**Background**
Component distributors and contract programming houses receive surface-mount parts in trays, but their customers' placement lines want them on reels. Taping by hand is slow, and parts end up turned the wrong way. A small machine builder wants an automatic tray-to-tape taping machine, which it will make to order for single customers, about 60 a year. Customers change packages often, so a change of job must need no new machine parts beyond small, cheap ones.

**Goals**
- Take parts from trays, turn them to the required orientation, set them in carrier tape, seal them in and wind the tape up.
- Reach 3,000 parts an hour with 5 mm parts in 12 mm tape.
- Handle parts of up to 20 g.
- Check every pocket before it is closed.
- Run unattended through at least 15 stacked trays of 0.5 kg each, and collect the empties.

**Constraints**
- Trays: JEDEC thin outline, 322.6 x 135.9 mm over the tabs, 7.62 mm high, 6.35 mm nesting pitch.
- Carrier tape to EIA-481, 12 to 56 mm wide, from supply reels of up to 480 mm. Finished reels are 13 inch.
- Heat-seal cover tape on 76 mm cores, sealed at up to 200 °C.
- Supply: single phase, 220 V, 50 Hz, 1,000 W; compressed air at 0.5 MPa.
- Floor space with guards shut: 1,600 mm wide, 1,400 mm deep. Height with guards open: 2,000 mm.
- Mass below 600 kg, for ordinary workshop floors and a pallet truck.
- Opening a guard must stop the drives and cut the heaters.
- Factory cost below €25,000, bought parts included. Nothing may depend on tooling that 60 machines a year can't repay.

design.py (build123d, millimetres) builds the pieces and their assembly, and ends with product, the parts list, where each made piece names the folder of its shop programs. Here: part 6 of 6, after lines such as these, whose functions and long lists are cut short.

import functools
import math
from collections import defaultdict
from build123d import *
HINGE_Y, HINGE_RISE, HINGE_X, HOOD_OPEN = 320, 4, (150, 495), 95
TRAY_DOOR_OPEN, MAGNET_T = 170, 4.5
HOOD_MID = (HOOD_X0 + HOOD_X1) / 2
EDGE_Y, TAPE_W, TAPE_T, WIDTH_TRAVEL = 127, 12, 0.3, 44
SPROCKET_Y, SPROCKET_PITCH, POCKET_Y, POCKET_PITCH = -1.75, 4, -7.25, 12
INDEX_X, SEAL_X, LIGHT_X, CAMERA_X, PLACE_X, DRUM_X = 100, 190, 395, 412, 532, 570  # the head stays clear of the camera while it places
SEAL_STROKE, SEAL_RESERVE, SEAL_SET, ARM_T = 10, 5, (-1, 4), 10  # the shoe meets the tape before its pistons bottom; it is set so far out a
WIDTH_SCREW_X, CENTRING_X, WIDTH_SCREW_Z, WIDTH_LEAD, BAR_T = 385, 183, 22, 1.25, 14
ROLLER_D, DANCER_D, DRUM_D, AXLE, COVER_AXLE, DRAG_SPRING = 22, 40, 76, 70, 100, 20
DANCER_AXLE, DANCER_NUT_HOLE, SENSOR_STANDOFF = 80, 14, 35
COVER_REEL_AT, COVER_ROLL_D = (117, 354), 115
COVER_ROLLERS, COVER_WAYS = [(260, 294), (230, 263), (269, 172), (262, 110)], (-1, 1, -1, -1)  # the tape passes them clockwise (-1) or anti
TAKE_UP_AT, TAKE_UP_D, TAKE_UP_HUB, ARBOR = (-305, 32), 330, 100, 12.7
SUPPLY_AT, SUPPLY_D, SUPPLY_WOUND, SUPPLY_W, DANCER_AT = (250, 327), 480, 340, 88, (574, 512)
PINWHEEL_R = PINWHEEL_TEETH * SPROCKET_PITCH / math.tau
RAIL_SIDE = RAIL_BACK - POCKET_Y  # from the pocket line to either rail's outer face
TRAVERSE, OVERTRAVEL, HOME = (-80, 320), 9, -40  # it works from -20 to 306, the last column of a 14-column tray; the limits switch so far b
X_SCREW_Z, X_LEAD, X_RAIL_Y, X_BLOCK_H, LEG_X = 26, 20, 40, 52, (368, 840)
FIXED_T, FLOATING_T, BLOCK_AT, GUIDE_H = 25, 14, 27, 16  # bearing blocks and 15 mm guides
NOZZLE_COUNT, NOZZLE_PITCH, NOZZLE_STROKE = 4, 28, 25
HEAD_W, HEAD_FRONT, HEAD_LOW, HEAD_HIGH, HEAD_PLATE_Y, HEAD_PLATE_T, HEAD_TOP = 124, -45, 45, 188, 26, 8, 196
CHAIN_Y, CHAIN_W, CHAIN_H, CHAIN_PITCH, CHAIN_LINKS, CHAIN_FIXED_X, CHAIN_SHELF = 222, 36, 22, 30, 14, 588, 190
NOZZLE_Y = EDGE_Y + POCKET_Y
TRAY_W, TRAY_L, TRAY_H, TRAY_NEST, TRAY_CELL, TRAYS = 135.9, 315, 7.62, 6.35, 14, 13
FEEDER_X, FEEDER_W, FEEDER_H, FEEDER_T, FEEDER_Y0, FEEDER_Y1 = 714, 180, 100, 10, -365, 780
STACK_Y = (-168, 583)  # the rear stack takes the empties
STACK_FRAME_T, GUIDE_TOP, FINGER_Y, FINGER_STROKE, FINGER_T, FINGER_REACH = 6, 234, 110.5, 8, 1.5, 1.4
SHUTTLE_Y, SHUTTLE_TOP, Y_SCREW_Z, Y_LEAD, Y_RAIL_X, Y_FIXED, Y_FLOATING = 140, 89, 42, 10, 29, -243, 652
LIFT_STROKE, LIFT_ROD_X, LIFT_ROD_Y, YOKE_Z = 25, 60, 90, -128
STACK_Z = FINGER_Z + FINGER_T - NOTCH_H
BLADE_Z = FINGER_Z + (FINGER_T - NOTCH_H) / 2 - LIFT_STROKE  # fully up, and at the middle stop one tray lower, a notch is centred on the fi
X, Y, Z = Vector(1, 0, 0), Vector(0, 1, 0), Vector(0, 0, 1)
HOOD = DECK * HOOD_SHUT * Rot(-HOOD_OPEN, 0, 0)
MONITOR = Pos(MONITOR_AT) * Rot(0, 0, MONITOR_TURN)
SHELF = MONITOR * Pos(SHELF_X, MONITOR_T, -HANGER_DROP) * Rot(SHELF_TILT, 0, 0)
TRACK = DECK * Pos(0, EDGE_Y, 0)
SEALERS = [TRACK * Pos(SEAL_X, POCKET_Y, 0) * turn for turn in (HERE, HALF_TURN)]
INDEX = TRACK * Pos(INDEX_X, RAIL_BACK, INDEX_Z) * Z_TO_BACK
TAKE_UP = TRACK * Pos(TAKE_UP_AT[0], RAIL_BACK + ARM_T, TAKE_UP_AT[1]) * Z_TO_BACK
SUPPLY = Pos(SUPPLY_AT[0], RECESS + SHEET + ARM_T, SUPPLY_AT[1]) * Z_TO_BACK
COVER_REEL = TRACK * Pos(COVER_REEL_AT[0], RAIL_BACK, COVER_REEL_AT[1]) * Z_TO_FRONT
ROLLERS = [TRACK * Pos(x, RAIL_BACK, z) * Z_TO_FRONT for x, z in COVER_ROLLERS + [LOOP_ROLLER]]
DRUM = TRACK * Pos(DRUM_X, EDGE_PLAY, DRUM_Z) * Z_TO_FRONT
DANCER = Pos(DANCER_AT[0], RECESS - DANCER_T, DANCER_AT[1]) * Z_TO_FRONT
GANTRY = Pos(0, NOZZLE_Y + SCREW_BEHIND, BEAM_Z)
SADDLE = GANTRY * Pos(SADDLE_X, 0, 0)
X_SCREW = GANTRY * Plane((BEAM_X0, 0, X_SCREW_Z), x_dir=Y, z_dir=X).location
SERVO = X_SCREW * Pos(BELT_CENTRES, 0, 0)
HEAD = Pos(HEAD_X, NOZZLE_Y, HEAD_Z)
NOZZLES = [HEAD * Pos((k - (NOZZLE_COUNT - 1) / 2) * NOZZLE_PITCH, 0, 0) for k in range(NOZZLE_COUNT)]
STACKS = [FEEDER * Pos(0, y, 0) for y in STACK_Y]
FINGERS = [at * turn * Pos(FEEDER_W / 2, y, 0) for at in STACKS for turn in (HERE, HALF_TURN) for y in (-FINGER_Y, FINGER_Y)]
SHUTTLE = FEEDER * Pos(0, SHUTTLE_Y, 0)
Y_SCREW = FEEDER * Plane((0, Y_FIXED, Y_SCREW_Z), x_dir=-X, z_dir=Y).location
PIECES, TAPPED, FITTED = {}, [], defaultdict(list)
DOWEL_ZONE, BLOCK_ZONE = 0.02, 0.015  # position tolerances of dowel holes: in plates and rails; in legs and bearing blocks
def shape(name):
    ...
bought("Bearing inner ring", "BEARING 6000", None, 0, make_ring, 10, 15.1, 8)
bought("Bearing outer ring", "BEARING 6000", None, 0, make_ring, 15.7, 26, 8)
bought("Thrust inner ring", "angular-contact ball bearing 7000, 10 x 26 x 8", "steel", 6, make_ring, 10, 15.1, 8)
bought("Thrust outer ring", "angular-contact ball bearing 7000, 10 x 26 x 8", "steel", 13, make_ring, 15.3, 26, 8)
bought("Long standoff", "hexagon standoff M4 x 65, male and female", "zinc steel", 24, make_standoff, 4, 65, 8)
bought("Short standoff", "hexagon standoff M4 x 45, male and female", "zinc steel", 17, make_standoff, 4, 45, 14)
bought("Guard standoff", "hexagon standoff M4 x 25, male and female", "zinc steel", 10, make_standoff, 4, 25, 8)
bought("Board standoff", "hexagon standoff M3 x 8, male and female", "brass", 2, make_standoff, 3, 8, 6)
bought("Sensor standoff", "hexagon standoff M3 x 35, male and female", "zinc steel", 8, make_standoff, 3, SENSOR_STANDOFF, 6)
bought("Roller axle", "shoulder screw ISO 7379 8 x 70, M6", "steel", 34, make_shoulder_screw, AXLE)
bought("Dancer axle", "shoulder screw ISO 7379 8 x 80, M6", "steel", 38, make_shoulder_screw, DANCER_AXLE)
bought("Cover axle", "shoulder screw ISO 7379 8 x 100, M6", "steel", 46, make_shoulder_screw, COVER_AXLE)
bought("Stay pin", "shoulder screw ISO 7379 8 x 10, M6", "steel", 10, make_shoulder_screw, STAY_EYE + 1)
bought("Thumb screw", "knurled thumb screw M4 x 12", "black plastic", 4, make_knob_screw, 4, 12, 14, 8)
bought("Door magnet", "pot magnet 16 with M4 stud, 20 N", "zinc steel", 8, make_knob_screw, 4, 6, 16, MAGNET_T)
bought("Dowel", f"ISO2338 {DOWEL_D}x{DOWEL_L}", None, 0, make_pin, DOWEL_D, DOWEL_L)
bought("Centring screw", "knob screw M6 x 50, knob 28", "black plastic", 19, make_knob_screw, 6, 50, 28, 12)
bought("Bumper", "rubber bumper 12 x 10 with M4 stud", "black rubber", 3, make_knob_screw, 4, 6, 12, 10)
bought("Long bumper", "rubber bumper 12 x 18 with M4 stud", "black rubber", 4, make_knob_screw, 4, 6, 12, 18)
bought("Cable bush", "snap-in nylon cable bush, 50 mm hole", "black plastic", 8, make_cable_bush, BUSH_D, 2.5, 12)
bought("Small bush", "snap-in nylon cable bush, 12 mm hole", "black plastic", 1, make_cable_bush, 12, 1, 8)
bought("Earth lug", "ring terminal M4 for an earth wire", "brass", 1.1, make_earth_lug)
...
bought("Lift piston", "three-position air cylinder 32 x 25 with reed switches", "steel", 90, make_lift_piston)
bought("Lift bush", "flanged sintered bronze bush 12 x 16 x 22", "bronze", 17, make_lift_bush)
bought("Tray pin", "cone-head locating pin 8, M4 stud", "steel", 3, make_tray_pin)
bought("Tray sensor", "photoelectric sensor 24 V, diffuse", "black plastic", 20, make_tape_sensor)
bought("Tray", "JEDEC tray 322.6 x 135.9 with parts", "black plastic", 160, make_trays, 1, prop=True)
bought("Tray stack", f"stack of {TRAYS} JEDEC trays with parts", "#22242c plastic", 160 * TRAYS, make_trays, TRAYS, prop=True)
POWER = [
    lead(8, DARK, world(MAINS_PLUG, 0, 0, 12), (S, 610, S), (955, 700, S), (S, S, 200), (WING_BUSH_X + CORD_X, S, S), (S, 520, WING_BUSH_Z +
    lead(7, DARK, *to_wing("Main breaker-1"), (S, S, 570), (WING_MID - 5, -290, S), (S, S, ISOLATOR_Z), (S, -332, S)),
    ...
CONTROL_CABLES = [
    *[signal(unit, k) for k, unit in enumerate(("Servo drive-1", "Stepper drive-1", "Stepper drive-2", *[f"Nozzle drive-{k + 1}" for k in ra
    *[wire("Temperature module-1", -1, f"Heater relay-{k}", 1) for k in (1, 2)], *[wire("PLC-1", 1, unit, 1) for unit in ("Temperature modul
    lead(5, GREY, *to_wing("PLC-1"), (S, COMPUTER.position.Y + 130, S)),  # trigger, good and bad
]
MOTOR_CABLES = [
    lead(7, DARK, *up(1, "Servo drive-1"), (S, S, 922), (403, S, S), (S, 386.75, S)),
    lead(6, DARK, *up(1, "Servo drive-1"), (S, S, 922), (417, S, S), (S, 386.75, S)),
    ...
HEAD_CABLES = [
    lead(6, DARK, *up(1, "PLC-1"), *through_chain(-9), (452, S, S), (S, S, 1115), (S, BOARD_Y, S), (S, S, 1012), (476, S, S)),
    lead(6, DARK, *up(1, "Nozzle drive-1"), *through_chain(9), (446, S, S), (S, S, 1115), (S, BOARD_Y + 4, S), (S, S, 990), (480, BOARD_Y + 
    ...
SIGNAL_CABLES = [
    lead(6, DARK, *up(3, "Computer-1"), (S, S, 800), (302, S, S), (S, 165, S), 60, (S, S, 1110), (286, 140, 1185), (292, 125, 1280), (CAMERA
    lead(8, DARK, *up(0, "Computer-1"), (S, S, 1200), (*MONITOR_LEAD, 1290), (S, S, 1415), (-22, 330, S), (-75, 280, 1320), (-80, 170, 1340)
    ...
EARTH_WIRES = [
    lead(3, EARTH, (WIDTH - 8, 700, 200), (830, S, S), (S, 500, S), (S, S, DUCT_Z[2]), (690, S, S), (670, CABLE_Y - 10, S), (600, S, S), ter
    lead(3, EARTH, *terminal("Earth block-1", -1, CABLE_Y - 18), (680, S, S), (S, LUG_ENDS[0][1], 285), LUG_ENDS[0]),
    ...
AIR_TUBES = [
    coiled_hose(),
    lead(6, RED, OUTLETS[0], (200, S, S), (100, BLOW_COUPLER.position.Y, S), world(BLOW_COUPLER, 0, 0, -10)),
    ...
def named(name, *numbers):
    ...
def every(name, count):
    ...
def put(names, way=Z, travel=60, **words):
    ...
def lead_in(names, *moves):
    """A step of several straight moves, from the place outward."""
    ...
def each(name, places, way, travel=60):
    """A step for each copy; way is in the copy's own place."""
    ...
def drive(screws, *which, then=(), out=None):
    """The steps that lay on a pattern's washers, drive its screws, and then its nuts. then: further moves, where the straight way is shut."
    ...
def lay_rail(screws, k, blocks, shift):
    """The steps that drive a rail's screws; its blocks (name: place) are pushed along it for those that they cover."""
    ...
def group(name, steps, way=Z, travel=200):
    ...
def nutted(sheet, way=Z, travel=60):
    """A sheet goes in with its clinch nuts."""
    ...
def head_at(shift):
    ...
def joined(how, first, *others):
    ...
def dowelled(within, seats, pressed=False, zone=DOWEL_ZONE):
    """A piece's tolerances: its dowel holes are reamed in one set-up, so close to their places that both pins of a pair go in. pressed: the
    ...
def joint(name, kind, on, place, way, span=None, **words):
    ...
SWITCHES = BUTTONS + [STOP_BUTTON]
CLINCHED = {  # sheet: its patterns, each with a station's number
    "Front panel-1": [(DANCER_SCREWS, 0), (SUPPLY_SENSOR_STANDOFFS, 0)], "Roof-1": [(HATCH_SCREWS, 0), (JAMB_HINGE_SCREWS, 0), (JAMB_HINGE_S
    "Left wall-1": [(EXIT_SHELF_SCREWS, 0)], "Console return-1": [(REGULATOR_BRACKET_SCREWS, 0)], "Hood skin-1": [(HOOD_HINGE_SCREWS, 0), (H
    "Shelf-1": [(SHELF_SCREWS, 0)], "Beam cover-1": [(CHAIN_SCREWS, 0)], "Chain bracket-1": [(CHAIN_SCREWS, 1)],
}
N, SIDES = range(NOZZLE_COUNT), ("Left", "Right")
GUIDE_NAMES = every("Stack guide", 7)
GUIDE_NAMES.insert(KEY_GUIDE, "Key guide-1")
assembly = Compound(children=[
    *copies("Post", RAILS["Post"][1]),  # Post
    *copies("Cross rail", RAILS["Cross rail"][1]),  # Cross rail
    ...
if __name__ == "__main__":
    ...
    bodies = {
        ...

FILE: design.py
        "width screw": ["Width screw-1", "Width knob-1", *WIDTH_KNOB_SCREW.names()],
        **{f"seal shoe {k + 1}": [f"{name}-{k + 1}" for name in ("Seal slide", "Seal carriage", "Seal arm", "Lead clamp", "Seal shoe", "Heater", "Thermal fuse")] + named("Insulator", 2 * k + 1, 2 * k + 2) + named("Slide block", NOZZLE_COUNT + k + 1)
           + [n for s in (SEAL_CARRIAGE_SCREWS, SEAL_ARM_SCREWS, LEAD_CLAMP_SCREWS, SHOE_SCREWS, HEATER_SCREWS, FUSE_SCREWS) for n in s.names(k)] + EARTH_SCREWS.names(5 + k) for k in (0, 1)},
        "tape index": ["Index shaft-1", "Pinwheel-1", "Index knob-1", "Shaft spacer-1", "Coupling-1", "Stepper rotor-1", *named("Bearing inner ring", 1, 2), *PINWHEEL_SCREWS.names(), *INDEX_KNOB_SCREW.names()],
        "take-up": ["Reel shaft-1", "Reel disc-1", "Drive pin-1", "Reel clamp-1", "Take-up reel-1", "Shaft spacer-2", "Slip clutch-1", "Gearmotor shaft-1",  # the clutch's halves slip on each other
                    *named("Bearing inner ring", 3, 4), *DISC_SCREWS.names(0), *THUMB_SCREWS.names(0)],
        "supply reel": ["Reel shaft-2", "Reel disc-2", "Drive pin-2", "Reel clamp-2", "Supply reel-1", "Supply winding-1", "Shaft collar-1", "Drag washer-1", *named("Bearing inner ring", 5, 6), *DISC_SCREWS.names(1), *THUMB_SCREWS.names(1)],
        "cover reel": ["Cover hub-1", "Cover tape roll-1", "Cover clamp-1", *COVER_THUMB_SCREW.names()],
        **{f"roller {k + 1}": [f"Roller-{k + 1}"] + every("Guide ring", 2) * (k == 3) for k in range(len(ROLLERS))},
        "infeed drum": ["Infeed drum-1", *every("Drum bush", 2), "Drum flange-1", *DRUM_FLANGE_SCREW.names()],
        "dancer": ["Dancer roller-1", *every("Dancer flange", 2), *DANCER_FLANGE_SCREWS.names()],
    }

    joints = [
        joint("traverse", "slide", "frame", SADDLE, X, list(TRAVERSE)),
        *[joint(f"link {k + 1}", "hinge", f"link {k}" if k else "frame", at, -Y, [-bend - 1, 35 - bend], limp=True) for k, (at, bend) in enumerate(zip(LINKS, CHAIN_BENDS))],
        joint("traverse screw", "hinge", "frame", X_SCREW, Z),
        joint("servo rotor", "hinge", "frame", SERVO, Z),

        *[joint(f"nozzle lift {k + 1}", "slide", "traverse", NOZZLES[k] * Pos(0, HEAD_PLATE_Y - 5, SLIDE_BLOCK_Z), -Z, [0, NOZZLE_STROKE], after=head_at(PLACE_X - NOZZLES[k].position.X))
          for k in N],  # over the track, a nozzle goes down only through the funnel
        *[joint(f"nozzle turn {k + 1}", "hinge", f"nozzle lift {k + 1}", NOZZLES[k] * Pos(0, 0, MOTOR_Z + 15), Z, [-180, 180]) for k in N],
        joint("shuttle", "slide", "frame", SHUTTLE * Pos(0, 0, GUIDE_H), Y, [y - SHUTTLE_Y for y in STACK_Y]),
        joint("shuttle screw", "hinge", "frame", Y_SCREW, Z),
        *[joint(f"tray lift {k + 1}", "slide", "frame", at, Z, [0, LIFT_STROKE]) for k, at in enumerate(STACKS)],
        *[joint(f"finger {k + 1}", "slide", "frame", at * Pos(13, 0, 84), X, [0, FINGER_STROKE]) for k, at in enumerate(FINGERS)],
        # The lifts move the tray and the stack, by blades that they only rest on
        joint("tray", "slide", "shuttle", SHUTTLE * Pos(0, 0, SHUTTLE_TOP), Z, [0, 150], comes_out=True, holds_by="load",
              after={"shuttle": STACK_Y[1] - SHUTTLE_Y, **{f"finger {k}": FINGER_STROKE for k in range(5, 9)}}),
        joint("tray stack", "slide", "frame", STACKS[0] * Pos(0, 0, STACK_Z), Z, [0, 130], comes_out=True, holds_by="hand"),
        joint("tape index", "hinge", "frame", INDEX, -Z),
        joint("track width", "slide", "frame", GUIDES[0], -Z, [0, WIDTH_TRAVEL]),
        joint("width screw", "hinge", "frame", WIDTH_SCREW, Z, [-360 * WIDTH_TRAVEL / WIDTH_LEAD, 0]),
        *[joint(f"seal shoe {k + 1}", "slide", on, SEALERS[k] * Pos(0, RAIL_SIDE + 10, 75), -Z, [0, SEAL_STROKE]) for k, on in enumerate(("frame", "track width"))],
        joint("take-up", "hinge", "frame", TAKE_UP, -Z),
        joint("supply reel", "hinge", "frame", SUPPLY, -Z, holds_by=["Drag washer-1", "Spindle housing-3"]),
        joint("cover reel", "hinge", "frame", COVER_REEL, -Z, holds_by=["Drag spring-1", "Cover hub-1"]),
        *[joint(f"roller {k + 1}", "hinge", "frame", at * Pos(0, 0, AXLE / 2), Z) for k, at in enumerate(ROLLERS)],
        joint("infeed drum", "hinge", "frame", DRUM * Pos(0, 0, AXLE / 2), Z),
        joint("dancer", "hinge", "frame", DANCER * Pos(0, 0, DANCER_AXLE / 2), Z),
        joint("hood", "hinge", "frame", HOOD * Pos(HOOD_MID, 0, 0), X, [0, HOOD_OPEN], holds_by=["Right stay tube-1", "Right stay rod-1"]),
        joint("tray door", "hinge", "frame", TRAY_DOOR_HINGES[0], -X, [0, TRAY_DOOR_OPEN], holds_by="hand"),
        *[joint(f"{side.lower()} stay rod", "hinge", "frame", at, X, [-45, 45]) for side, at in zip(SIDES, STAYS)],
        *[joint(f"{side.lower()} stay tube", "slide", f"{side.lower()} stay rod", at, -Z, [0, stroke]) for side, at, stroke in zip(SIDES, STAYS, STAY_STROKE)],
    ]

    # Screws in what turns or travels (head, saddle, shuttle, lifts, shoes, pinwheel, reel discs, axles) go in with threadlocker, which has no join of its own
    joins = [
        *[[f"{cap}-{k}", f"Post-{k}", "weld"] for cap in ("Head cap", "Foot cap") for k in range(1, 7)],  # MIG
        *joined("weld", "Post-1", *named("Cross rail", 1, 2), *named("Side rail", 1, 2), "Overhang rail-1", "Front panel-1", "Left panel-1"),
        *joined("weld", "Post-2", *named("Cross rail", 3, 4), *named("Side rail", 1, 2), "Left panel-1"),
        *joined("weld", "Post-3", *named("Cross rail", 3, 4), *named("Side rail", 3, 4), "Right panel-1"),
        *joined("weld", "Post-4", *named("Cross rail", 1, 2), *named("Side rail", 3, 4), *named("Wing side rail", 1, 2), "Front panel-1", "Right panel-1", "Wing side panel-1"),
        *joined("weld", "Post-5", *every("Wing cross rail", 2), "Wing side rail-3", "Wing lintel-1", "Wing panel-1"),
        *joined("weld", "Post-6", *every("Wing cross rail", 2), *named("Wing side rail", 1, 2), "Wing panel-1", "Wing side panel-1"),
        *joined("weld", "Front rail-1", "End cap-1", "Overhang rail-1", "Wing lintel-1", "Wing side rail-2", "Bulkhead-1"),
        *joined("weld", "Middle rail-1", *named("Side rail", 2, 4)),
        *joined("weld", "Floor-1", *named("Cross rail", 1, 3), *named("Side rail", 1, 3)),
        *joined("weld", "Wing floor-1", *named("Wing side rail", 1, 3), "Wing cross rail-1", "Bulkhead-1"),
        *joined("weld", "Cross rail-1", "Wing side rail-3"), *joined("weld", "Front panel-1", "Spindle plate-1"), *joined("weld", "Wing panel-1", "Isolator pocket-1"),
        *[[f"Door tab-{2 * k + j}", rail, "weld"] for k, rail in enumerate(["Cross rail-3", "Cross rail-4"] * 2 + ["Wing side rail-3", "Wing lintel-1"]) for j in (1, 2)],
        *joined("weld", "Left wall-1", "Roof-1", "Post skin-1", "Arm doubler-1", "Earth pad-1", *named("Lug", 1, 2)),  # TIG
        *joined("weld", "Right wall-1", "Roof-1", "Console skin-1", *named("Lug", 3, 4)), *joined("weld", "Roof-1", "Post skin-1", "Console skin-1", "Switch pad-2", "Door catch-1"),
        *joined("weld", "Hinge beam-1", "Roof-1", "Left wall-1", "Right wall-1", "Post cheek-1", "Console cheek-1"), ["Switch pad-3", "Tray door-1", "weld"],
        *joined("weld", "Post cheek-1", "Post skin-1", "Cheek boss-1", "Switch pad-1"), *joined("weld", "Console cheek-1", "Console skin-1", "Cheek boss-2"), *joined("weld", "Console skin-1", "Console return-1"),
        *joined("weld", "Hood skin-1", *every("Hood rib", 2), "Earth pad-2"), *[[f"Hood boss-{k}", f"Hood rib-{k}", "weld"] for k in (1, 2)],
        *joined("glue", "Hood skin-1", *every("Hood foot", 2)),
        *[[nut, sheet, "press"] for sheet, patterns in CLINCHED.items() for screws, k in patterns for nut in screws.clinched[k]],
        # Pulls, cable bushes, button heads and the collar snap in by barbs that aren't drawn
        *[[f"Door pull-{k + 1}", door, "press"] for k, door in enumerate(("Rear door-1", "Rear door-2", "Wing door-1", "Tray door-1"))],
        *joined("press", "Deck-1", *every("Cable bush", 5), *every("Small bush", 2), *every("Lift bush", 8)), ["Cable bush-6", "Bulkhead-1", "press"], ["Cable bush-7", "Front panel-1", "press"],
        *joined("press", "Deck-1", *LEG_DOWELS.names, *Y_BLOCK_DOWELS.names, *Y_RAIL_DOWELS.names, *TRACK_DOWELS.names), *joined("press", "Beam-1", *X_BLOCK_DOWELS.names),
        *[[dowel, f"Leg-{k + 1}", "press"] for k, dowel in enumerate(BEAM_DOWELS.names)], *joined("press", "Saddle-1", *HEAD_DOWELS.names), *joined("press", "Track base-1", *FIXED_RAIL_DOWELS.names),
        *[[f"Drive pin-{k}", f"Reel disc-{k}", "press"] for k in (1, 2)], *joined("press", "Infeed drum-1", *every("Drum bush", 2)),
        *joined("press", "Backplate-1", *named("Cable bush", 8, 9)), *joined("press", "Head plate-1", *named("Small bush", 3, 4)), *joined("press", "Roller-4", *every("Guide ring", 2)),
        *[[n, f"DIN rail-{u[6] + 1}", "clamp"] for name, u in DIN_UNITS.items() for n in every(name, len(u[7]))],
        *[[cap, f"Switch body-{k + 1}", "press"] for k, cap in enumerate([f"{name} button-1" for name in BUTTON_COLOURS] + every("Selector", 3) + ["Emergency stop-1"])],
        ["Stop collar-1", "Switch body-8", "press"], ["Touch panel-1", "Console skin-1", "clamp"], ["Work lamp-1", "Hinge beam-1", "magnet"], ["Blow gun-1", "Arm base-1", "magnet"],
        *joined("rests", "Shelf-1", "Keyboard-1", "Mouse-1"), ["Touch screen-1", "Touch panel-1", "glue"], ["Cable clip-1", "Take-up arm-1", "glue"], ["Drag washer-1", "Shaft collar-1", "glue"],
        ["Stop pin-1", "Track base-1", "press"], *joined("glue", "Fixed rail-1", *every("Linear bush", 2)), *joined("press", "Moving rail-1", "Width nut-1", *every("Guide rod", 2)),
        # Bearings are drawn at their nominal sizes: shafts are k5, the fixed blocks J7, and the floating blocks and spindle housings H7
        *[[f"Bearing inner ring-{k + 1}", shaft, "press"] for k, shaft in enumerate(["Index shaft-1"] * 2 + named("Reel shaft", 1, 1, 2, 2) + ["Traverse screw-1", "Shuttle screw-1"])],
        *[[f"Thrust outer ring-{k + 1}", f"{axis} fixed block-1", "press"] for k, axis in enumerate(["Traverse"] * 2 + ["Shuttle"] * 2)],
        *[[f"Thrust inner ring-{k + 1}", f"{axis} screw-1", "press"] for k, axis in enumerate(["Traverse"] * 2 + ["Shuttle"] * 2)],
        *joined("clamp", "Coupling-1", "Index shaft-1", "Stepper rotor-1"), *joined("clamp", "Screw coupling-1", "Shuttle screw-1", "Stepper rotor-2"),
        *joined("clamp", "Slip clutch-1", "Reel shaft-1", "Gearmotor shaft-1"), ["Shaft collar-1", "Reel shaft-2", "clamp"],
        ["Screw pulley-1", "Traverse screw-1", "clamp"], ["Servo pulley-1", "Servo rotor-1", "clamp"],
        *[pair for k in N for pair in ([f"Nozzle holder-{k + 1}", f"Nozzle rotor-{k + 1}", "clamp"], [f"Swivel-{k + 1}", f"Nozzle rotor-{k + 1}", "press"], [f"Nozzle-{k + 1}", f"Nozzle holder-{k + 1}", "clamp"])],
    ]

    def bearing(k, way, kind="Bearing"):
        return put(f"{kind} inner ring-{k}, {kind} outer ring-{k}", way, 50)

    def spindle(k, shaft):
        """The shaft is pressed through the plate into the first bearing, whose inner ring lies on the anvil. The second is pressed on with the shaft's end on the anvil, and the housing slides over both and shuts them in."""
        return (bearing(2 * k - 1, Y) + put(shaft, -Y, 70) + put(f"Bearing spacer-{k}", Y, 50) + bearing(2 * k, Y)
                + put(f"Spindle housing-{k}", Y, 50) + drive(SPINDLE_SCREWS, k - 1))

    def sealer(k):
        out = Y if k == 1 else -Y
        return (put(f"Seal cylinder-{k}, Seal slide-{k}", out, 30) + drive(SEAL_CYLINDER_SCREWS, k - 1)
                + put(f"Seal rail-{k}, Slide block-{NOZZLE_COUNT + k}", out, 20) + lay_rail(SEAL_RAIL_SCREWS, k - 1, {f"Slide block-{NOZZLE_COUNT + k}": SEAL_GUIDES[k - 1]}, Z * -31)
                + put(f"Seal carriage-{k}", out, 20) + drive(SEAL_CARRIAGE_SCREWS, k - 1)
                + group(f"shoe {k}", put(f"Seal shoe-{k}") + put(f"Heater-{k}", X, 70) + drive(HEATER_SCREWS, k - 1) + put(named("Insulator", 2 * k - 1, 2 * k), out) + put(f"Seal arm-{k}", out) + drive(SHOE_SCREWS, k - 1)
                        + put(f"Lead clamp-{k}") + drive(LEAD_CLAMP_SCREWS, k - 1) + put(f"Thermal fuse-{k}") + drive(FUSE_SCREWS, k - 1) + drive(EARTH_SCREWS, 4 + k), Z, 50)
                + drive(SEAL_ARM_SCREWS, k - 1)
                + group(f"light {k}", put(f"Light holder-{k}") + put(f"Light board-{k}", -out) + drive(LIGHT_BOARD_SCREWS, k - 1), Z, 60) + drive(LIGHT_HOLDER_SCREWS, k - 1))

    def guides(rail, screws, first, places, way):
        """Two rails, with two blocks on each."""
        blocks = [{f"Guide block-{first + j}": places[j] for j in (2 * k, 2 * k + 1)} for k in (0, 1)]
        return [step for k in (0, 1) for step in put([f"{rail}-{k + 1}", *blocks[k]], Z, 100) + lay_rail(screws, k, blocks[k], way * 150)]

    def disc(k):
        return group(f"disc {k}", put(f"Reel disc-{k}") + put(f"Drive pin-{k}", -Y, 10), -Y, 140) + drive(DISC_SCREWS, k - 1)

    def nozzle(k):
        n = k + 1
        return put(f"Nozzle slide-{n}", -Y) + lead_in(f"Nozzle motor-{n}, Nozzle rotor-{n}", Z * 23, Y * -60) + drive(NOZZLE_MOTOR_SCREWS, k) + drive(SLIDE_SCREWS, k)

    cabinet = [
        *put(every("Post", 6)), *put(every("Head cap", 6)), *put(every("Foot cap", 6), -Z),
        *[step for name in ("Cross rail-1", "Cross rail-3", "Side rail-1", "Side rail-3", "Wing cross rail-1", "Wing side rail-1", "Wing side rail-3", "Floor-1", "Wing floor-1") for step in put(name, -Z)],
        *put("Bulkhead-1", Z, 660),
        *[step for name in ("Cross rail-2", "Cross rail-4", "Side rail-2", "Side rail-4", "Middle rail-1", "Wing cross rail-2", "Wing side rail-2", "Overhang rail-1", "Front rail-1", "Wing lintel-1") for step in put(name)],
        *put("End cap-1", -X), *each("Door tab", DOOR_TABS, -Z, 40), *nutted("Front panel-1", Y, 40), *put("Spindle plate-1", Y), *put("Left panel-1", -X), *put("Right panel-1", X), *put("Wing side panel-1", X),
        *group("wing front", put("Wing panel-1") + put("Isolator pocket-1", Y), -Y, 60),
        *drive(FRONT_RAIL_SCREWS), *put(every("Foot nut", 6), -Z), *drive(FOOT_STEMS), *put(every("Castor fork", 4) + every("Castor wheel", 4), -Z, 30),
    ]
    electrics = [
        *spindle(3, "Reel shaft-2"), *group("drag collar", put("Shaft collar-1") + put("Drag washer-1", -Y, 10), Y, 20),
        {"group": "backplate", "steps": put("Backplate-1") + put(every("DIN rail", 2), Y) + drive(DIN_SCREWS) + put(every("Duct", 3), Y) + drive(DUCT_SCREWS)
               + put([n for name, places in UNIT_PLACES.items() for n in every(name, len(places))], Y) + [step for screws in UNIT_SCREWS.values() for step in drive(screws)]
               + drive(EARTH_SCREWS, 0) + put(named("Cable bush", 8, 9), Y, 20) + put(every("Duct lid", 3), Y)}, *lead_in("@backplate", Y * 10, Z * 660),
        *drive(BACKPLATE_TOP_SCREWS), *drive(BACKPLATE_FOOT_SCREWS, then=[Y * 150, Z * 700]), *put("Computer-1", Z, 660), *drive(COMPUTER_SCREWS), *lead_in("Fan-1", X * 60, Z * 300), *drive(FAN_SCREWS),
        *put("Air unit-1", X), *drive(AIR_UNIT_SCREWS, out=60, then=[Z * 400]), *put("Mains gland-1", X), *put("Tower nut-2", -X, 20), *put("Isolator-1, Isolator knob-1", -Y, 90), *drive(ISOLATOR_SCREWS, out=60, then=[Z * 150]),
        *put("Blow coupler-1", -X), *lead_in("Tower nut-3", X * 60, Z * 400), *put(named("Cable bush", 6, 7), -Y, 20), *put("Grommet-2", -Y, 10), *drive(EARTH_SCREWS, 1),
        *disc(2),
        {"group": "dancer", "steps": put("Dancer plate-1") + group("dancer roller", put("Dancer roller-1") + put("Dancer flange-1", Y) + put("Dancer flange-2", -Y) + drive(DANCER_FLANGE_SCREWS), -Y, 60)
               + drive(DANCER_AXLE_SCREW)}, *lead_in("@dancer", Y * -10, X * -650), *drive(DANCER_SCREWS, then=[X * -650]),
        *drive(SUPPLY_SENSOR_STANDOFFS), *put("Tape sensor-1", -Y), *drive(SUPPLY_SENSOR_SCREWS),
    ]
    deck = [
        *put("Deck-1"), *put(every("Cable bush", 5) + every("Small bush", 2) + every("Lift bush", 8)), *drive(EARTH_SCREWS, 2), *put(LEG_DOWELS.names + Y_RAIL_DOWELS.names + TRACK_DOWELS.names, Z, 20),
        *put(every("Leg", 2), Z, 120), *drive(LEG_FOOT_SCREWS), *put(BEAM_DOWELS.names, Z, 20), *put(every("Release post", 2)), *drive(RELEASE_SCREWS), *put("Seal valve-1"), *drive(SEAL_VALVE_SCREWS),
        *[step for k in (1, 2) for step in put(f"Lift cylinder-{k}, Lift piston-{k}", -Z)], *drive(LIFT_CYLINDER_SCREWS), *put(every("Lift rod", 8), Z, 140),
        *put(every("Yoke", 2), -Z), *drive(YOKE_SCREWS), *put(every("Lift blade", 4)), *drive(BLADE_SCREWS),
        *put(named("Axis sensor", 4, 5, 6)), *drive(SENSOR_SCREWS, 3, 4, 5),
        *guides("Shuttle rail", Y_RAIL_SCREWS, 5, Y_BLOCKS, Y),
        *group("carriage", put("Shuttle carriage-1") + put("Shuttle tower-1") + drive(TOWER_SCREWS)), *drive(Y_BLOCK_SCREWS), *put("Shuttle screw-1, Shuttle nut-1", -Y, 560), *drive(Y_NUT_SCREWS),
        *put("Shuttle floating block-1", Y, 30), *bearing(8, Y), *lead_in("Shuttle fixed block-1", Y * -53, Z * 100), *bearing(3, -Y, "Thrust"), *bearing(4, -Y, "Thrust"), *put(Y_BLOCK_DOWELS.names, -Z, 30), *drive(Y_BLOCK_BOLTS), *put("Bearing nut-2", -Y, 30),
        *put("Bearing cap-1", -Y), *drive(SHUTTLE_STANDOFFS), *put("Screw coupling-1", -Y), *put("Stepper-2, Stepper rotor-2", -Y), *drive(STEPPER_SCREWS, 1),
        *put("Shuttle plate-1"), *drive(SHUTTLE_PLATE_SCREWS), *drive(TRAY_PINS), *put("Tray clamp-1", X, 20), *drive(TRAY_CLAMP_SCREWS), *put("Tray-1"),
        *put(every("Feeder wall", 2), Z, 110), *drive(WALL_FOOT_SCREWS), *put(every("Feeder end", 2), Z, 110), *drive(FEEDER_END_SCREWS),
        *[step for k in (0, 1) for step in group(f"stack station {k + 1}", put(f"Stack frame-{k + 1}") + put(GUIDE_NAMES[4 * k:4 * k + 4]) + drive(STACK_GUIDE_SCREWS, *range(4 * k, 4 * k + 4)), Z, 30)],
        *drive(STACK_FRAME_SCREWS), *[step for k in range(1, 9) for step in put(f"Finger cylinder-{k}, Finger slide-{k}")], *drive(FINGER_CYLINDER_SCREWS), *put(every("Finger", 8)), *drive(FINGER_SCREWS),
        *each("Tray sensor", TRAY_SENSORS, Z, 20), *drive(TRAY_SENSOR_SCREWS),
    ]
    track = [
        *group("track", [
            *put("Track base-1"), *put(["Stop pin-1", *FIXED_RAIL_DOWELS.names], Z, 20), *put("Fixed rail-1"), *drive(FIXED_RAIL_SCREWS), *put(every("Linear bush", 2), Y), *put("Pocket sensor-1", -Y), *drive(POCKET_SENSOR_SCREWS),
            *put("Take-up arm-1", Y), *drive(TAKE_UP_ARM_SCREWS), *put("Camera post-1", Y), *drive(CAMERA_POST_SCREWS),
            *spindle(1, "Index shaft-1"), *put("Pinwheel-1", -Y, 110), *drive(PINWHEEL_SCREWS), *drive(INDEX_STANDOFFS), *put("Shaft spacer-1", Y), *put("Coupling-1", Y), *put("Stepper-1, Stepper rotor-1", Y), *drive(STEPPER_SCREWS, 0),
            *group("front rail", put("Moving rail-1") + put("Width nut-1", -Y, 20) + put(every("Guide rod", 2), Y, 30), -Y, 130), *put("Width screw-1", -Y, 100),
            *put("Front bar-1", -Y, 40), *drive(BAR_SCREWS), *put("Width knob-1", -Y, 20), *drive(WIDTH_KNOB_SCREW), *put("Index knob-1", -Y, 30), *drive(INDEX_KNOB_SCREW),
            *put(every("Ledge", 2), Z, 20), *put(every("Edge shim", 2), Z, 20), *put("Tape strip-1", Z, 20), *put("Pocket cover-1, Funnel-1, Cover guide-1, Keeper-1", Z, 20),
            *[step for s in (SHIM_SCREWS, FRONT_SHIM_SCREWS, STRIP_SCREWS, POCKET_COVER_SCREWS, FUNNEL_SCREWS, COVER_GUIDE_SCREWS, KEEPER_SCREWS) for step in drive(s)], *sealer(1), *sealer(2),
            *put("Cover arm-1", Y), *drive(COVER_ARM_SCREWS), *drive(SPARE_ARM_SCREWS), *drive(SPARE_RAIL_SCREWS),
            *group("camera", put("Camera arm-1") + put("Camera-1", X) + drive(CAMERA_SCREWS) + put("Lens-1", -Z, 20), -Y, 40), *drive(CAMERA_ARM_SCREWS),
            *put(every("Roller", len(ROLLERS)) + ["Cover hub-1"], -Y, 90),
            *group("drum", put("Infeed drum-1") + put("Drum bush-1", Y, 20) + put("Drum bush-2", -Y, 20), -Y, 90), *put("Drum flange-1", -Y), *drive(DRUM_FLANGE_SCREW),
            *put("Guide ring-1", -Y), *put("Guide ring-2", -Y), *put("Drag spring-1", -Y, 30), *drive(ROLLER_AXLES), *drive(COVER_AXLE_SCREW),
            *put("Cable clip-1", Y), *put("Tape sensor-2", -Y), *drive(LOOP_SENSOR_SCREWS), *spindle(2, "Reel shaft-1"), *disc(1),
            *drive(TAKE_UP_STANDOFFS), *put("Shaft spacer-2", Y), *put("Slip clutch-1", Y), *put("Gearmotor-1, Gearmotor shaft-1", Y), *drive(GEARMOTOR_SCREWS)], Z, 100),
        *drive(TRACK_BOLTS), *put("Centring block-1"), *drive(CENTRING_BLOCK_SCREWS), *drive(CENTRING_SCREW),
    ]

    traverse = [
        *put("Beam-1"), *drive(BEAM_SCREWS), *put(X_BLOCK_DOWELS.names, Z, 20), *put(every("Axis sensor", 3)), *drive(SENSOR_SCREWS, 0, 1, 2),
        *guides("Traverse rail", X_RAIL_SCREWS, 1, X_BLOCKS, X),
        *group("traverse drive", put("Saddle-1") + put(HEAD_DOWELS.names, -Y, 20) + put("Traverse screw-1, Traverse nut-1", -X, 450) + drive(X_NUT_SCREWS) + put("Traverse floating block-1", X, 30) + bearing(7, X)
               + put("Traverse fixed block-1", -X) + bearing(1, -X, "Thrust") + bearing(2, -X, "Thrust") + put("Bearing nut-1", -X, 30) + drive(FIXED_BUMPER) + drive(FLOATING_BUMPER)
               + put("Motor plate-1", -X) + drive(MOTOR_PLATE_SCREWS) + put("Servo-1, Servo rotor-1", X, 40) + drive(SERVO_SCREWS)
               + put("Screw pulley-1, Servo pulley-1", -X, 30) + [{"put": ["Belt-1"], "in_place": "wound"}]  # it is slipped over the flanges with the motor plate slack
               + drive(GUARD_STANDOFFS) + put("Belt guard-1", -X, 30) + drive(BELT_GUARD_SCREWS), Z, 80),
        *drive(X_BLOCK_BOLTS), *drive(X_BLOCK_SCREWS), *nutted("Beam cover-1"), *drive(BEAM_COVER_SCREWS),
        {"group": "head", "steps": [
            *put("Head plate-1"), *put(named("Small bush", 3, 4), Y, 15), *[step for k in N for step in put(f"Slide rail-{k + 1}, Slide block-{k + 1}", -Y)], *drive(SLIDE_RAIL_SCREWS), *[step for k in N for step in nozzle(k)],
            *put(every("Nozzle holder", 4), -Z, 20), *put(every("Nozzle", 4), -Z, 20), *put(every("Swivel", 4), Z, 10),
            *[step for k in N for step in put(f"Nozzle cylinder-{k + 1}, Nozzle piston-{k + 1}")], *drive(NOZZLE_CYLINDER_SCREWS), *put("Manifold-1"), *drive(MANIFOLD_SCREWS),
            *[step for k in N for step in put(f"Valve unit-{k + 1}, Valve port-{k + 1}")], *drive(VALVE_SCREWS),
            *nutted("Chain bracket-1", Y), *drive(CHAIN_BRACKET_SCREWS), *put("Air filter-1"), *drive(FILTER_SCREWS), *drive(BOARD_STANDOFFS), *put("Valve board-1", Y, 20), *drive(VALVE_BOARD_SCREWS)]},
        *lead_in("@head", Y * -10, Z * 300), *drive(HEAD_PLATE_SCREWS), *put("Head cover-1", -Y, 90), *drive(HEAD_COVER_SCREWS),
        *put("Fixed chain end-1, Moving chain end-1", Z, 30), *drive(CHAIN_SCREWS), *[{"put": [link], "in_place": "opened"} for link in every("Chain link", CHAIN_LINKS)],  # the links snap onto each other's studs
    ]
    enclosure = [
        *group("enclosure", [
            *nutted("Roof-1"), *put("Switch pad-2, Door catch-1", -Y), *put("Hinge beam-1", -Z), *drive(DOOR_MAGNET), *nutted("Left wall-1", -X), *put("Arm doubler-1, Earth pad-1", X), *put("Right wall-1", X), *put(named("Lug", 1, 2), X), *put(named("Lug", 3, 4), -X),
            *group("post", put("Post skin-1") + put("Post cheek-1", X) + put("Cheek boss-1, Switch pad-1", X), X, 80),
            *group("console", put("Console skin-1") + nutted("Console return-1", Y) + put("Console cheek-1", -X) + put("Cheek boss-2", -X), -X, 60),
            *each("Switch body", SWITCHES, Z), *each("Ring nut", SWITCHES, -Z, 50), *put([f"{name} button-1" for name in BUTTON_COLOURS] + every("Selector", 3), -Y, 20),
            *put("Stop collar-1", heading(STOP_BUTTON, Z), 20), *put("Emergency stop-1", heading(STOP_BUTTON, Z), 20), *put("Touch panel-1, Touch screen-1", -Y),
            *put("Code reader-1", heading(READER, Z)), *drive(READER_SCREWS), *put("Regulator bracket-1", -Z), *drive(REGULATOR_BRACKET_SCREWS), *put("Seal regulator-1, Regulator knob-1", -Y), *drive(REGULATOR_SCREWS),
            *put("Grommet-1", Z, 10), *each("Guard switch", GUARD_SWITCHES, Z, 20), *drive(GUARD_SWITCH_SCREWS, 0, 1, then=[Z * -500]), *drive(EARTH_SCREWS, 3, out=60, then=[Z * -600]),
            *put(["Tower pole-1"] + [f"{name}-1" for name in TOWER_TIERS], Z, 20), *put("Tower nut-1", -Z, 20), *put("Work lamp-1", -Z),
            *put("Arm base-1", -X), *drive(ARM_BASE_SCREWS, out=60, then=[Z * -600]), *put("Exit shelf-1", -X), *drive(EXIT_SHELF_SCREWS)], Z, 480),
        *drive(LUG_SCREWS, 0, 1, out=330, then=[X * 250, Y * 650]), *drive(LUG_SCREWS, 2, 3, out=330, then=[X * -250, Y * 750]),
        *group("hood", [
            *nutted("Hood skin-1"), *put("Earth pad-2", -Y), *put("Hood rib-1", -X), *put("Hood rib-2", X), *each("Hood boss", TOP_PINS, Z),
            *put("Hood liner-1", heading(LINER, -Z), 30), *drive(LINER_SCREWS), *put("Guard actuator-1", X, 20), *drive(HOOD_ACTUATOR_SCREWS),
            *put("Pane-1", heading(HOOD * HOOD_FACE, -Z), 30), *put("Pane frame-1", heading(HOOD * HOOD_FACE, -Z), 30), *drive(PANE_SCREWS), *put("Handle-1", heading(HOOD * HOOD_FACE, Z)), *drive(HANDLE_SCREWS),
            *drive(EARTH_SCREWS, 4), *each("Hood foot", HOOD_FEET, -Z, 10), *[step for k in (1, 2) for step in put(f"Fixed leaf-{k}, Moving leaf-{k}", Y)], *drive(HOOD_HINGE_SCREWS)], Z, 60),
        *drive(ROOF_HINGE_SCREWS), *put("Left stay rod-1, Left stay tube-1", X), *put("Right stay rod-1, Right stay tube-1", -X),
        *drive(TOP_PIN_SCREWS, out=25, then=[Y * -800]), *drive(FOOT_PIN_SCREWS, out=25, then=[Y * -800]),
        *put("Monitor arm-1"), *group("keyboard shelf", put("Shelf hanger-1") + nutted("Shelf-1", heading(SHELF, Z), 5) + drive(SHELF_SCREWS), heading(MONITOR, -Y)),
        *put("Monitor-1, Monitor screen-1", heading(MONITOR, -Y)), *drive(VESA_SCREWS), *put("Keyboard-1, Mouse-1", heading(SHELF, Z), 25), *put("Blow gun-1", -Z),
        *group("tray door", nutted("Tray door-1") + put("Switch pad-3", -Y) + put("Guard actuator-2", -Y) + drive(GUARD_SWITCH_SCREWS, 2) + put("Door pull-4", Y, 20)
               + [step for k in (3, 4) for step in put(f"Fixed leaf-{k}, Moving leaf-{k}", Y)] + drive(DOOR_HINGE_SCREWS), Y, 60), *drive(JAMB_HINGE_SCREWS),
        *put("Hatch-1", Y), *drive(HATCH_SCREWS), *put(every("Rear door", 2), Y), *put("Wing door-1", -X), *drive(DOOR_SCREWS), *each("Door pull", DOORS, -Z, 20),
    ]
    loading = [
        *put("Take-up reel-1, Supply reel-1, Supply winding-1", -Y, 130), *lead_in("Cover tape roll-1", Y * -15, X * 15, Y * -150), *put(every("Reel clamp", 2) + ["Cover clamp-1"], -Y, 120),
        *drive(THUMB_SCREWS), *drive(COVER_THUMB_SCREW), *[{"put": [tape], "in_place": "threaded"} for tape in ("Carrier tape-1", "Cover tape-1")], *put("Tray stack-1", Z, 130), *put("Mains plug-1"),
    ]

    show, pose = [], defaultdict(float)

    def move(seconds, goal):
        """A step of the show."""
        count = math.ceil(abs(goal.get("traverse", pose["traverse"]) - pose["traverse"]) / 20) or 1
        for k in range(1, count + 1):
            share = (1 - math.cos(math.pi * k / count)) / 2
            values = {name: pose[name] + (value - pose[name]) * share for name, value in goal.items()}
            if "traverse" in goal:
                values |= head_at(values["traverse"])
            show.append({"move": {name: round(value, 3) for name, value in values.items()}, "seconds": round(seconds / count, 3), "steady": count > 1})
        pose.update(goal)

    def nozzles(kind, value):
        return {f"nozzle {kind} {k + 1}": value for k in N}

    def fingers(stack, value):
        return {f"finger {4 * stack + k}": value for k in range(1, 5)}

    def tape(pockets):
        radii = {"tape index": PINWHEEL_R, "take-up": TAKE_UP_HUB / 2, "supply reel": SUPPLY_WOUND / 2, "infeed drum": DRUM_D / 2, "dancer": DANCER_D / 2, "cover reel": COVER_ROLL_D / 2}
        radii |= {f"roller {k + 1}": way * ROLLER_D / 2 for k, way in enumerate(COVER_WAYS)}
        return {name: math.degrees(pockets * POCKET_PITCH / r) for name, r in radii.items()}

    # The lift's stroke to the tray on the shuttle, to one on the fingers, and to its middle stop, where the tray on the blades nests under those on the fingers
    gap, hang, middle = SHUTTLE_TOP - BLADE_Z, STACK_Z - BLADE_Z, LIFT_STROKE - TRAY_NEST

    def lift(stack, stroke, carries_stack=False):
        """The blades go to a stroke, with the tray on them."""
        load = {"tray": max(stroke - gap, 0)} | ({"tray stack": max(stroke + TRAY_NEST - hang, 0)} if carries_stack else {})
        move(max(abs(stroke - pose[f"tray lift {stack + 1}"]) / 50, 0.05), {f"tray lift {stack + 1}": stroke, **load})

    # Front stack: the tray is taken up into it, and fed again as each tray is: the blades lift the stack, the fingers open, the blades sink by one tray, the fingers close under the next.
    move(1.1, {"shuttle": STACK_Y[0] - SHUTTLE_Y, "traverse": FEEDER_X - 3.5 * TRAY_CELL - NOZZLES[0].position.X})
    for strokes, opened in (((gap, hang - TRAY_NEST, middle), FINGER_STROKE), ((LIFT_STROKE, middle), 0), ((hang - TRAY_NEST, gap, 0), None)):
        for stroke in strokes:
            lift(0, stroke, True)
        if opened is not None:
            move(0.1, fingers(0, opened))
    # Four parts of the tray's rearmost row are picked at once, turned, placed one by one through the funnel, and sealed in.
    move(0.5, {"shuttle": NOZZLE_Y - 10.5 * TRAY_CELL - SHUTTLE_Y})
    for down in (NOZZLE_STROKE, 0):
        move(0.12, nozzles("lift", down))
    for k in N:
        stroke = {f"nozzle lift {k + 1}": NOZZLE_STROKE, "seal shoe 1": SEAL_STROKE, "seal shoe 2": SEAL_STROKE}
        move(0.15 if k else 0.4, {"traverse": PLACE_X - NOZZLES[k].position.X, **tape(k + 1), **nozzles("turn", 90)})
        move(0.12, stroke)
        move(0.12, dict.fromkeys(stroke, 0))
    # Rear stack: at the middle stop the tray takes the weight of those above, and only then do the fingers open; at the top they close under it.
    move(2.1, {"traverse": HOME, "shuttle": STACK_Y[1] - SHUTTLE_Y, **nozzles("turn", 0)})
    for strokes, opened in (((gap, middle), FINGER_STROKE), ((LIFT_STROKE,), 0)):
        for stroke in strokes:
            lift(1, stroke)
        move(0.1, fingers(1, opened))
    lift(1, hang)
    move(0.5, {"tray lift 2": 0})

    product = {
        "name": "Automatic tape and reel machine",
        "yearly": 60,

        "pieces": {name: {**entry, **({"threads": shape(name).threads} if shape(name).threads else {})} for name, (_, _, entry) in PIECES.items()},
        "bodies": bodies,
        "joins": joins,
        "joints": joints,
        "stops": [{"joint": "hood", "at": HOOD_OPEN, "between": ["Hood foot-1", "Deck-1"]}, {"joint": "hood", "at": 0, "between": ["Right stay tube-1", "Right stay rod-1"]},
                  {"joint": "tray door", "at": 0, "between": ["Tray door-1", "Door magnet-1"]}, {"joint": "tray door", "at": TRAY_DOOR_OPEN, "between": [DOOR_HINGE_SCREWS.screws[0][0], JAMB_HINGE_SCREWS.screws[0][0]]},
                  {"joint": "track width", "at": 0, "between": ["Moving rail-1", "Stop pin-1"]}, {"joint": "track width", "at": WIDTH_TRAVEL, "between": ["Moving rail-1", "Front bar-1"]}],
        "loops": [{"between": [f"{side.lower()} stay tube", "hood"], "at": world(at, 0, 0, length), "axis": list(X)} for side, at, length in zip(SIDES, STAYS, STAY_OPEN)]
                 + [{"between": [f"link {CHAIN_LINKS}", "traverse"], "at": world(CHAIN_ENDS[1], 0, 0, 0), "axis": list(Y)}],
        "bends": [["Tray clamp-1", other] for other in ("Tray-1", *every("Release post", 2))],
        "couples": [
            {"follows": "traverse screw", "drive": "traverse", "ratio": -360 / X_LEAD, "between": ["Traverse screw-1", "Traverse nut-1"], "unit": True},
            {"follows": "servo rotor", "drive": "traverse screw", "between": ["Servo pulley-1", "Screw pulley-1"], "belt": "Belt-1"},
            {"follows": "shuttle screw", "drive": "shuttle", "ratio": -360 / Y_LEAD, "between": ["Shuttle screw-1", "Shuttle nut-1"], "unit": True},
            {"follows": "track width", "drive": "width screw", "ratio": -WIDTH_LEAD / 360, "between": ["Width nut-1", "Width screw-1"]},
        ],
        "drives": [
            {"joint": "traverse", "by": ["Servo-1", "Servo rotor-1"], "rated": 340, "peak": 1000, "speed": 800},
            *[{"joint": f"nozzle lift {k + 1}", "by": [f"Nozzle cylinder-{k + 1}", f"Nozzle piston-{k + 1}"], "rated": 25, "peak": 29, "speed": 250} for k in N],
            *[{"joint": f"nozzle turn {k + 1}", "by": [f"Nozzle motor-{k + 1}", f"Nozzle rotor-{k + 1}"], "rated": 0.015, "peak": 0.02, "speed": 720} for k in N],
            {"joint": "shuttle", "by": ["Stepper-2", "Stepper rotor-2"], "rated": 300, "peak": 640, "speed": 300},
            *[{"joint": f"tray lift {k}", "by": [f"Lift cylinder-{k}", f"Lift piston-{k}"], "rated": 290, "peak": 340, "speed": 50} for k in (1, 2)],
            *[{"joint": f"finger {k}", "by": [f"Finger cylinder-{k}", f"Finger slide-{k}"], "rated": 13, "peak": 15, "speed": 100} for k in range(1, 9)],
            {"joint": "tape index", "by": ["Stepper-1", "Stepper rotor-1"], "rated": 0.9, "peak": 1.2, "speed": 180},
            *[{"joint": f"seal shoe {k}", "by": [f"Seal cylinder-{k}", f"Seal slide-{k}"], "rated": 58, "peak": 75, "speed": 100} for k in (1, 2)],
            {"joint": "take-up", "by": ["Gearmotor-1", "Gearmotor shaft-1"], "rated": 0.3, "peak": 0.3, "speed": 180},
        ],
        "tools": [{"on": f"Nozzle-{k + 1}", "at": world(NOZZLES[k], 0, 0, NOZZLE_STROKE), "payload_kg": 0.02} for k in N] + [{"on": "Shuttle plate-1", "at": world(SHUTTLE, 0, 0, SHUTTLE_TOP), "payload_kg": 0.5}],
        # Mains, 220 V 4.5 A: cord, isolator, main breaker C10 with a 30 mA residual-current trip, filter, and four C6 branches for the 24 V supply, the drives, the heaters and the computer with its monitor.
        # 24 V 6.5 A, from the control supply: PLC and extension, safety relay, touch panel, temperature module, sensors, lights, ejectors, tower and fan.
        # Switched 24 V, behind the safety relay, on terminal block 2: the nozzle drives (4 x 0.6 A), the extension's outputs to valve island and seal valve, and the valve board's lift rail.
        # 48 V 5 A, from the stepper supply behind the two contactors: the index and shuttle drives (3 A a phase).
        # Each of the seven drives has its step, direction, enable and alarm lines from the PLC in a cable of its own.
        # Servo: servo drive behind the contactors; a power and an encoder cable through deck bush 2. Index stepper: stepper drive 1; motor and encoder in one cable through bush 1.
        # Shuttle stepper: stepper drive 2; through the wing's bushes. Take-up gearmotor: its relay behind the contactors, shut while the loop sensor sees slack tape; out through the left wall.
        # Nozzle motors: nozzle drives 1 to 4; one 16-core cable through the chain to the valve board, and a lead to each. Valve units and reed switches: PLC; a second cable through the chain.
        # Heaters: a solid-state relay each behind the contactors, and a thermal fuse on each shoe. The thermocouples go to the temperature module, which switches the relays and reports to the PLC.
        # Tray lifts and fingers: valve island; shoes: seal valve; both from the PLC extension, which also reads the cylinders' reed switches and the four tray sensors, and counts the rear stack.
        # Axis and tape sensors, buttons, tower, lights and lamp: PLC and extension. After each stop the tape index homes on the pocket sensor. Fan: 24 V.
        # Camera: computer, by PoE; the PLC triggers it, and stops the tape on a bad pocket. Monitor: its mains, video and USB leads are one bundle from the computer
        # Earth: a wire each from the earth block to backplate, frame, deck, enclosure, hood, take-up motor and, in glass fibre, both shoes; the doors by their serrated washers.
        # The emergency stop and the switches of hood and tray door feed the safety relay's two channels. It drops two contactors in series, the switched 24 V and the dump valve;
        # it is reset by hand, and only while both contactors' mirror contacts are shut. Then shoes and nozzles rise, the fingers close by their springs, and the vacuum holds. No axis needs a brake.
        # Air, 0.5 MPa: air unit, and from there blow gun, head and dump valve; behind that the valve island with lifts and fingers, and the seal regulator, seal valve and shoes.
        # Vacuum: ejector, tube, swivel, hollow shaft, holder and nozzle, 2 across at least.
        "cables": POWER + CONTROL_CABLES + MOTOR_CABLES + HEAD_CABLES + SIGNAL_CABLES + EARTH_WIRES + AIR_TUBES,
        "order": cabinet + electrics + group("deck", deck) + drive(DECK_BOLTS) + track + traverse + enclosure + loading,
        "show": show,
        "tolerances": {
            "Track base": dowelled(TRACK, FIXED_RAIL_DOWELS.seats, pressed=True), "Fixed rail": dowelled(TRACK, FIXED_RAIL_DOWELS.seats),
            "Saddle": dowelled(SADDLE, HEAD_DOWELS.seats, pressed=True), "Head plate": dowelled(HEAD, HEAD_DOWELS.seats),
            "Leg": dowelled(GANTRY, LEG_DOWELS.seats[:2], zone=BLOCK_ZONE),
            **{f"{axis} {end} block": dowelled(at, seats, zone=BLOCK_ZONE) for axis, at, dowels in (("Traverse", X_SCREW, X_BLOCK_DOWELS), ("Shuttle", Y_SCREW, Y_BLOCK_DOWELS))
               for end, seats in (("fixed", dowels.seats[:2]), ("floating", dowels.seats[2:]))},
        },
        "spec": {"size": [1400, None, 1700], "grams": 500000, "volts": 220, "watts": 1000, "hot": {"Heater-1": 200, "Heater-2": 200},
                 "flows": [{"of": "air", "bar": 0.6, "in": world(at, 0, 0, NOZZLE_STROKE + 5), "out": world(at, 0, 0, 112), "bore": 1.9} for at in NOZZLES]},  # suction, from each nozzle's mouth to its swivel
    }
